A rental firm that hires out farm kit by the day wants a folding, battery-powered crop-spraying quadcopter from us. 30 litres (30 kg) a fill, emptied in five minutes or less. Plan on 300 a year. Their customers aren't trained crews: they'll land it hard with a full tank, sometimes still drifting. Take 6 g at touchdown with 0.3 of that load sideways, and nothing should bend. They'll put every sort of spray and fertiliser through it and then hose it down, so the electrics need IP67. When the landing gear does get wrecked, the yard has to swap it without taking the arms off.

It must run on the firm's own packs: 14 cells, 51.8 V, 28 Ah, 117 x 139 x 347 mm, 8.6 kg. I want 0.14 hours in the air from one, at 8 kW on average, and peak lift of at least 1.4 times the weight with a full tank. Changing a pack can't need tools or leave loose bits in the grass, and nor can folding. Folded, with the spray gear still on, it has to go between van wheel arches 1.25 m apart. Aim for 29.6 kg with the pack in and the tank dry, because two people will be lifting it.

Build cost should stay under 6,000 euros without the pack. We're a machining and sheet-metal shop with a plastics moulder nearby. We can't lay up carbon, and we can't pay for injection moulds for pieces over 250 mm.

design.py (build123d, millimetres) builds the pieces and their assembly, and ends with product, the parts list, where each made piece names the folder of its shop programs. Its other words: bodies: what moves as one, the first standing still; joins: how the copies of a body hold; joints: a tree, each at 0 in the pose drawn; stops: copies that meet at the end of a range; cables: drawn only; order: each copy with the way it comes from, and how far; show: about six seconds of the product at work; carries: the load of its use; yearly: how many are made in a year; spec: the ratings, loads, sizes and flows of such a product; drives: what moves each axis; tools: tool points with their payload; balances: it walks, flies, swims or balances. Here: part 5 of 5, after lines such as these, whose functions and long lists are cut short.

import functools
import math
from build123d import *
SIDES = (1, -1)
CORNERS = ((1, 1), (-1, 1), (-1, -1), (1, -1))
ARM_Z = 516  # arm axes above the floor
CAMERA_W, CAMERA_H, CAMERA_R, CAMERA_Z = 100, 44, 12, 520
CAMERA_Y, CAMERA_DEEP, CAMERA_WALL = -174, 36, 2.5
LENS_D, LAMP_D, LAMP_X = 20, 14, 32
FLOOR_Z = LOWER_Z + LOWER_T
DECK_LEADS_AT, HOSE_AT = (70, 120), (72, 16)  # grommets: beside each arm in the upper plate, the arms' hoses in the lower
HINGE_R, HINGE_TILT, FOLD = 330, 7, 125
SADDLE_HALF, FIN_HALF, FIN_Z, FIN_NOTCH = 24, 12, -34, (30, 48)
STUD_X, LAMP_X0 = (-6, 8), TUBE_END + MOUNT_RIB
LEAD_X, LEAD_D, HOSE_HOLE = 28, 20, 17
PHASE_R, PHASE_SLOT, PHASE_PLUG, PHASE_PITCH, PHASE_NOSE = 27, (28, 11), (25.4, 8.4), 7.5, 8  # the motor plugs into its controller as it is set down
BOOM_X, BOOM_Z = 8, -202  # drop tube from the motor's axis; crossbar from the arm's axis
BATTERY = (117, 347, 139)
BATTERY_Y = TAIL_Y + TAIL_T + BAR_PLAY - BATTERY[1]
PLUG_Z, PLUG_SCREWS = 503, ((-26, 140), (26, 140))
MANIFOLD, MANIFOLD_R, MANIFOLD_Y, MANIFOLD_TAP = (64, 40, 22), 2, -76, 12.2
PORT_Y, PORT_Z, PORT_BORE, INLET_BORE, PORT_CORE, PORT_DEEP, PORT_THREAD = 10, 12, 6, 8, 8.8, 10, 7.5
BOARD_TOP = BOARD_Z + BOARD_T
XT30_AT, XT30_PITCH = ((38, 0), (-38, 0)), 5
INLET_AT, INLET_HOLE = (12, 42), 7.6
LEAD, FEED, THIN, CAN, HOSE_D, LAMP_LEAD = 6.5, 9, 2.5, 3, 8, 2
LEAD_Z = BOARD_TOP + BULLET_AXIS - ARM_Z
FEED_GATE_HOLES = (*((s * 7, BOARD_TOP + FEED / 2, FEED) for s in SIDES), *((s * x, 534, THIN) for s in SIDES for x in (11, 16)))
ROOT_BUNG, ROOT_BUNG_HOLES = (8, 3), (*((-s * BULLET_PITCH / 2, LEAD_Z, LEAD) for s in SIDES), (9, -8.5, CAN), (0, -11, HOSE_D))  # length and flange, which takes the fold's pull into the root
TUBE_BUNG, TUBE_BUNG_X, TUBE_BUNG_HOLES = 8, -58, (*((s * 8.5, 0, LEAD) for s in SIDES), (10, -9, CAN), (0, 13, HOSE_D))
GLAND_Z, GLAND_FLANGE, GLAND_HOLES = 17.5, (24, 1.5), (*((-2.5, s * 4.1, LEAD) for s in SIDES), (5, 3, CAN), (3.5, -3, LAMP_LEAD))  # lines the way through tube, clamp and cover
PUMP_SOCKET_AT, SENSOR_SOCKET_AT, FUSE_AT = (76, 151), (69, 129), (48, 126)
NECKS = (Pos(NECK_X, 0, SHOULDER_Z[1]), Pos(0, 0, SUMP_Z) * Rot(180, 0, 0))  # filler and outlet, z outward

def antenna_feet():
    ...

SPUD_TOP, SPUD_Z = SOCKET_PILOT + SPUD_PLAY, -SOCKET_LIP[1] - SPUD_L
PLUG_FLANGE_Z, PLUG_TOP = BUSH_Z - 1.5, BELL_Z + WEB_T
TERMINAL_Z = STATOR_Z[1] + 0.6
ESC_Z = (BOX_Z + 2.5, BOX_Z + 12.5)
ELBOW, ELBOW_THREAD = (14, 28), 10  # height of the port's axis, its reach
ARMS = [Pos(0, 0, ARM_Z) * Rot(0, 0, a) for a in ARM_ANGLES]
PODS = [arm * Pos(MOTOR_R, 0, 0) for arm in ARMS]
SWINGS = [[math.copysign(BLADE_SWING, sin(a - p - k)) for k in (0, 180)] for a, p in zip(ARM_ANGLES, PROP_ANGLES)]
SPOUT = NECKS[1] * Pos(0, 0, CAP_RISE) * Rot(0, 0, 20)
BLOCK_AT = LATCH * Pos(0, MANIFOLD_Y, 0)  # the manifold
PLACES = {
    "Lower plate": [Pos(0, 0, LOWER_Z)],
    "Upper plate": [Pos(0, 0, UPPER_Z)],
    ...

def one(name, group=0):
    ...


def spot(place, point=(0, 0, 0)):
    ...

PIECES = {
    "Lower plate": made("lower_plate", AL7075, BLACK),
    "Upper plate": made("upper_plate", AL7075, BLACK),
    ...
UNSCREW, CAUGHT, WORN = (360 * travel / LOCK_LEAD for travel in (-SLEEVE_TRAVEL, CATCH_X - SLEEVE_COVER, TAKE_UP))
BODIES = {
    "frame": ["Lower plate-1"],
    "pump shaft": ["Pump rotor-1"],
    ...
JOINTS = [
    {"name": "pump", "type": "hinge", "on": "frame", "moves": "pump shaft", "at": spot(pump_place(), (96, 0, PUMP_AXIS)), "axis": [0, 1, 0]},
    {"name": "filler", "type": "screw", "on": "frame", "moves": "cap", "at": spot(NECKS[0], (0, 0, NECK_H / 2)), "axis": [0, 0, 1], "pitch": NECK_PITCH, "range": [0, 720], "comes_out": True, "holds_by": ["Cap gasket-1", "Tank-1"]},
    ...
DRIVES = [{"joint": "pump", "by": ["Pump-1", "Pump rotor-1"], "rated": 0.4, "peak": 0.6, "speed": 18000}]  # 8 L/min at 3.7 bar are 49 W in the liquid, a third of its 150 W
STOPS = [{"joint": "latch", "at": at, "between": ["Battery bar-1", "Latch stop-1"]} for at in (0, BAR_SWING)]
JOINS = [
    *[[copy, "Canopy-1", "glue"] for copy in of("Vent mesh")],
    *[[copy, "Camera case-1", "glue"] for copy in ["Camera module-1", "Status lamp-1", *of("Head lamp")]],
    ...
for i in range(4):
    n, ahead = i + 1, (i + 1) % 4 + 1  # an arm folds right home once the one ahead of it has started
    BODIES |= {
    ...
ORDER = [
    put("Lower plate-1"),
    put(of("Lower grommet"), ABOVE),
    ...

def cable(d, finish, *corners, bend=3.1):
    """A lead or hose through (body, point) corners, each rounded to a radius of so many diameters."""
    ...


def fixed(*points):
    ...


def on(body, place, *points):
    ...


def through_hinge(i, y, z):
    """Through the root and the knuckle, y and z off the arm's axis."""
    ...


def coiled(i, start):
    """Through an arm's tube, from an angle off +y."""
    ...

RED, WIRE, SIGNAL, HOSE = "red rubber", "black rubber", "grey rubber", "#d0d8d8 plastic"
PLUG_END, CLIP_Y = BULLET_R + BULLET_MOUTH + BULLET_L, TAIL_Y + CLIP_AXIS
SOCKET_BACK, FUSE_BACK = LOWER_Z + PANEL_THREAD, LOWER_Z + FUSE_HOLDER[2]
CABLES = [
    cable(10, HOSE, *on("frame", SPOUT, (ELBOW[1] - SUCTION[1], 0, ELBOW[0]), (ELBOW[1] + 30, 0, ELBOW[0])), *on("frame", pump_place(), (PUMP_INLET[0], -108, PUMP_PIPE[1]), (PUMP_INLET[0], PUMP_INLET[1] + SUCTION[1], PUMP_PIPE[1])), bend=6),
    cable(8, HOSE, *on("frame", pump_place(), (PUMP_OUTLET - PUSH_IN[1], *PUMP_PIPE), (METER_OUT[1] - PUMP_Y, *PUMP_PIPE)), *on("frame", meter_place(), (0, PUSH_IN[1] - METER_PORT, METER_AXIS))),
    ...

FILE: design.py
for s, colour, (ax, ay) in zip(SIDES, (RED, WIRE), antenna_feet()):
    x, top, dy = s * 5, BOARD_TOP, s * XT30_PITCH / 2
    feed, level, _ = FEED_GATE_HOLES[s < 0]
    thin, high, _ = FEED_GATE_HOLES[2 + (s < 0)]
    to_the_gate = lambda k: fixed((XT30_AT[k][0], dy, top + 12), (XT30_AT[k][0], dy, 539 + 1.5 * s), (SIDES[k] * thin, 24, 538 + 1.5 * s), (SIDES[k] * thin, 44, high), (SIDES[k] * thin, 58, high), (SIDES[k] * thin, 90, high))
    pump_pole = (FUSE_AT[0], FUSE_AT[1] - 2, FUSE_BACK) if s > 0 else (PUMP_SOCKET_AT[0] + 2, PUMP_SOCKET_AT[1] + 3, SOCKET_BACK)
    deck_x, deck_y = -DECK_LEADS_AT[0] - dy * 0.6, DECK_LEADS_AT[1] - 2.5
    link = CAMERA_Z - 5 + s
    round_the_deck = [(-119, -40, 550), (-119, 40, 550), (-60, 94, 550)] if s < 0 else [(50, 94, 550)]
    CABLES += [
        cable(1.6, colour, *fixed((s - LAMP_X, CAMERA_Y + 26, CAMERA_Z), (s - LAMP_X, -128, CAMERA_Z), (s - LAMP_X, -128, 557), (s - 101.5, s - 54, 557), (s - 101.5, -27.5, 552))),  # head lamps
        cable(1.6, colour, *fixed((LAMP_X, CAMERA_Y + 26, link), (LAMP_X, -134, link), (-LAMP_X, -134, link), (-LAMP_X, CAMERA_Y + 26, link))),  # from lamp to lamp
        cable(FEED, colour, *fixed((x, BATTERY_Y + BATTERY[1], 445), (x, 228, 445), (x, 228, PLUG_Z), (x, 196, PLUG_Z))),
        cable(FEED, colour, *fixed((x, 128, PLUG_Z), (x, 114, PLUG_Z), (feed, 84, level), (feed, 58, level), (s * INLET_AT[0], INLET_AT[1], level))),
        cable(THIN, colour, *to_the_gate(0), *fixed(*[(56, 112, high)] * (s < 0), (*pump_pole[:2], high), pump_pole)),
        cable(THIN, colour, *to_the_gate(1), *fixed((deck_x, deck_y, 530 + dy * 0.6), (deck_x, deck_y, 558), (-101.5 - dy, 50, 556), (-101.5 - dy, 27.5, 552))),
        cable(2.5, SIGNAL, *fixed((ax - s * 5, ay, FLOOR_Z + 11), (ax - s * 13, ay, FLOOR_Z + 11), (ax - s * 13, ay, 550), *round_the_deck, (s * 31, 94, 552))),  # antennas
    ]
for i, (sx, sy) in enumerate(CORNERS):
    arm, pod = f"arm {i + 1}", PODS[i]
    in_root = lambda k, start: on("frame", ARMS[i], *[(r, *ROOT_BUNG_HOLES[k][:2]) for r in (start, 130)])
    in_tube = lambda k, end: on(arm, pod, *[(x, *TUBE_BUNG_HOLES[k][:2]) for x in (TUBE_BUNG_X - TUBE_BUNG - 7, end)])
    in_gland = lambda k, start: on(arm, pod, *[(LEAD_X + GLAND_HOLES[k][0], GLAND_HOLES[k][1], z) for z in (start, ESC_Z[0])])
    for k, (s, colour) in enumerate(zip(SIDES, (RED, WIRE))):
        start = in_root(k, PLUG_END) + on("frame", ARMS[i], (200, ROOT_BUNG_HOLES[k][0], s * LEAD_Z))
        CABLES += [cable(LEAD, colour, *start, *through_hinge(i, -6.2, s * 7.4), *coiled(i, 180 - s * 80), *in_tube(k, -35), *on(arm, pod, (LEAD_X + GLAND_HOLES[k][0], s * 9.5, -5)), *in_gland(k, GLAND_Z + 0.5))]
    grommet_r, grommet_y, _ = spot(ARMS[0].inverse(), (*DECK_LEADS_AT, 0))
    down = spot(ARMS[i], (grommet_r - 3.5, grommet_y, ROOT_BUNG_HOLES[2][1]))
    hub_x, high = (96 if sx > 0 else 107), (558 if sx > 0 else 575)
    over = [(hub_x - 8, sy * 60, high), (0, sy * 30, high), (-48, sy * 30, high)] * (sx < 0)
    deck = fixed((hub_x, sy * 31.5, 552), (hub_x, sy * 44, 552), *over, (*down[:2], min(high, 566)), down) + on("frame", ARMS[i], (86, grommet_y, ROOT_BUNG_HOLES[2][1]))
    port = spot(BLOCK_AT, (-sx * (MANIFOLD[0] / 2 + 3), -sy * PORT_Y, PORT_Z))
    riser, run, gx, gy = *((91, 380) if sy > 0 else (80, 366)), sx * HOSE_AT[0], sy * HOSE_AT[1]  # the rear arm's hose runs outside and above the front one's
    climb = fixed(port, (sx * riser, *port[1:]), (sx * riser, port[1], run), (gx, gy, run), (gx, gy, ARM_Z + ROOT_BUNG_HOLES[3][1]))
    CABLES += [
        cable(CAN, SIGNAL, *deck, *in_root(2, 86), *on("frame", ARMS[i], (160, 13.5, -4), (200, 11, 4)), *through_hinge(i, 0, 0), *coiled(i, 0), *in_tube(2, -35), *on(arm, pod, (LEAD_X + 5, 12, -11), (LEAD_X + 5, 3, 6)), *in_gland(2, GLAND_Z)),
        cable(HOSE_D, HOSE, *climb, *in_root(3, 80), *on("frame", ARMS[i], (200, -9, -5)), *through_hinge(i, -12.3, 0), *coiled(i, 180), *in_tube(3, BOOM_X), *on(arm, pod, (BOOM_X, 0, FIN_Z + SPUD_TOP + 3))),
        cable(LAMP_LEAD, WIRE, *on(arm, pod, (LAMP_X0 - 2, -4, 8)), *in_gland(3, 8)),
        *[cable(5.5, WIRE, *on(arm, pod, (-PHASE_R, k * PHASE_PITCH, PLUG_TOP), (-PHASE_R, k * PHASE_PITCH, TERMINAL_Z))) for k in (-1, 0, 1)],
    ]

SPIN = {**{f"rotor {n}": 2160 for n in range(1, 5)}, "pump": 2160}
STOWED = {f"blade {i + 1}{k}": -math.copysign(88, swing) - swing for i in range(4) for k, swing in zip("ab", SWINGS[i])}

product = {
    "name": "Crop-spraying quadcopter, 30 litres",
    "yearly": 300,
    "pieces": PIECES,
    "bodies": BODIES,
    "joins": JOINS,
    "joints": JOINTS,
    "stops": STOPS,
    "drives": DRIVES,
    "tools": [{"on": "Tank-1", "at": [0, 0, 290], "payload_kg": 30}],
    "balances": True,
    "cables": CABLES,
    "order": ORDER,
    "show": [
        {"light": True, "seconds": 0.3},
        {"move": SPIN, "seconds": 3, "steady": True},
        {"move": STOWED | {f"lock {n}": UNSCREW for n in range(1, 5)}, "seconds": 1},
        {"move": {f"fold {n}": FOLD for n in range(1, 5)}, "seconds": 1.5},
        {"move": {f"lock {n}": CAUGHT for n in range(1, 5)}, "seconds": 0.5},
    ],
    "carries": [{"on": ["Tank-1"], "newtons": 300}],
    "spec": {
        "size": [None, None, 640],
        "grams": 29600,
        "volts": 51.8,
        "watts": 8000,
        "run_hours": 0.14,
        "ip": 67,  # of the power box, the controllers' housings, the potted modules, the pump and the tank's plugs; the canopy over them only sheds spray
        "flows": [
            {"of": "water", "bar": 0, "in": spot(NECKS[0], (0, 0, 5)), "out": spot(SPOUT, (ELBOW[1] - 2, 0, ELBOW[0])), "open": {"cock": 0}, "shut": {"cock": 90}, "bore": 3},
            {"of": "water", "bar": 5, "in": spot(PLACES["Boom fitting"][0], (0, 0, 12)), "out": spot(PLACES["Nozzle tip"][0], (0, 0, 12)), "bore": 3},
        ],
        "loads": [{"on": one("Hub yoke", i), "newtons": 255, "way": [0, 0, 1]} for i in range(4)],  # peak thrust
    },
}
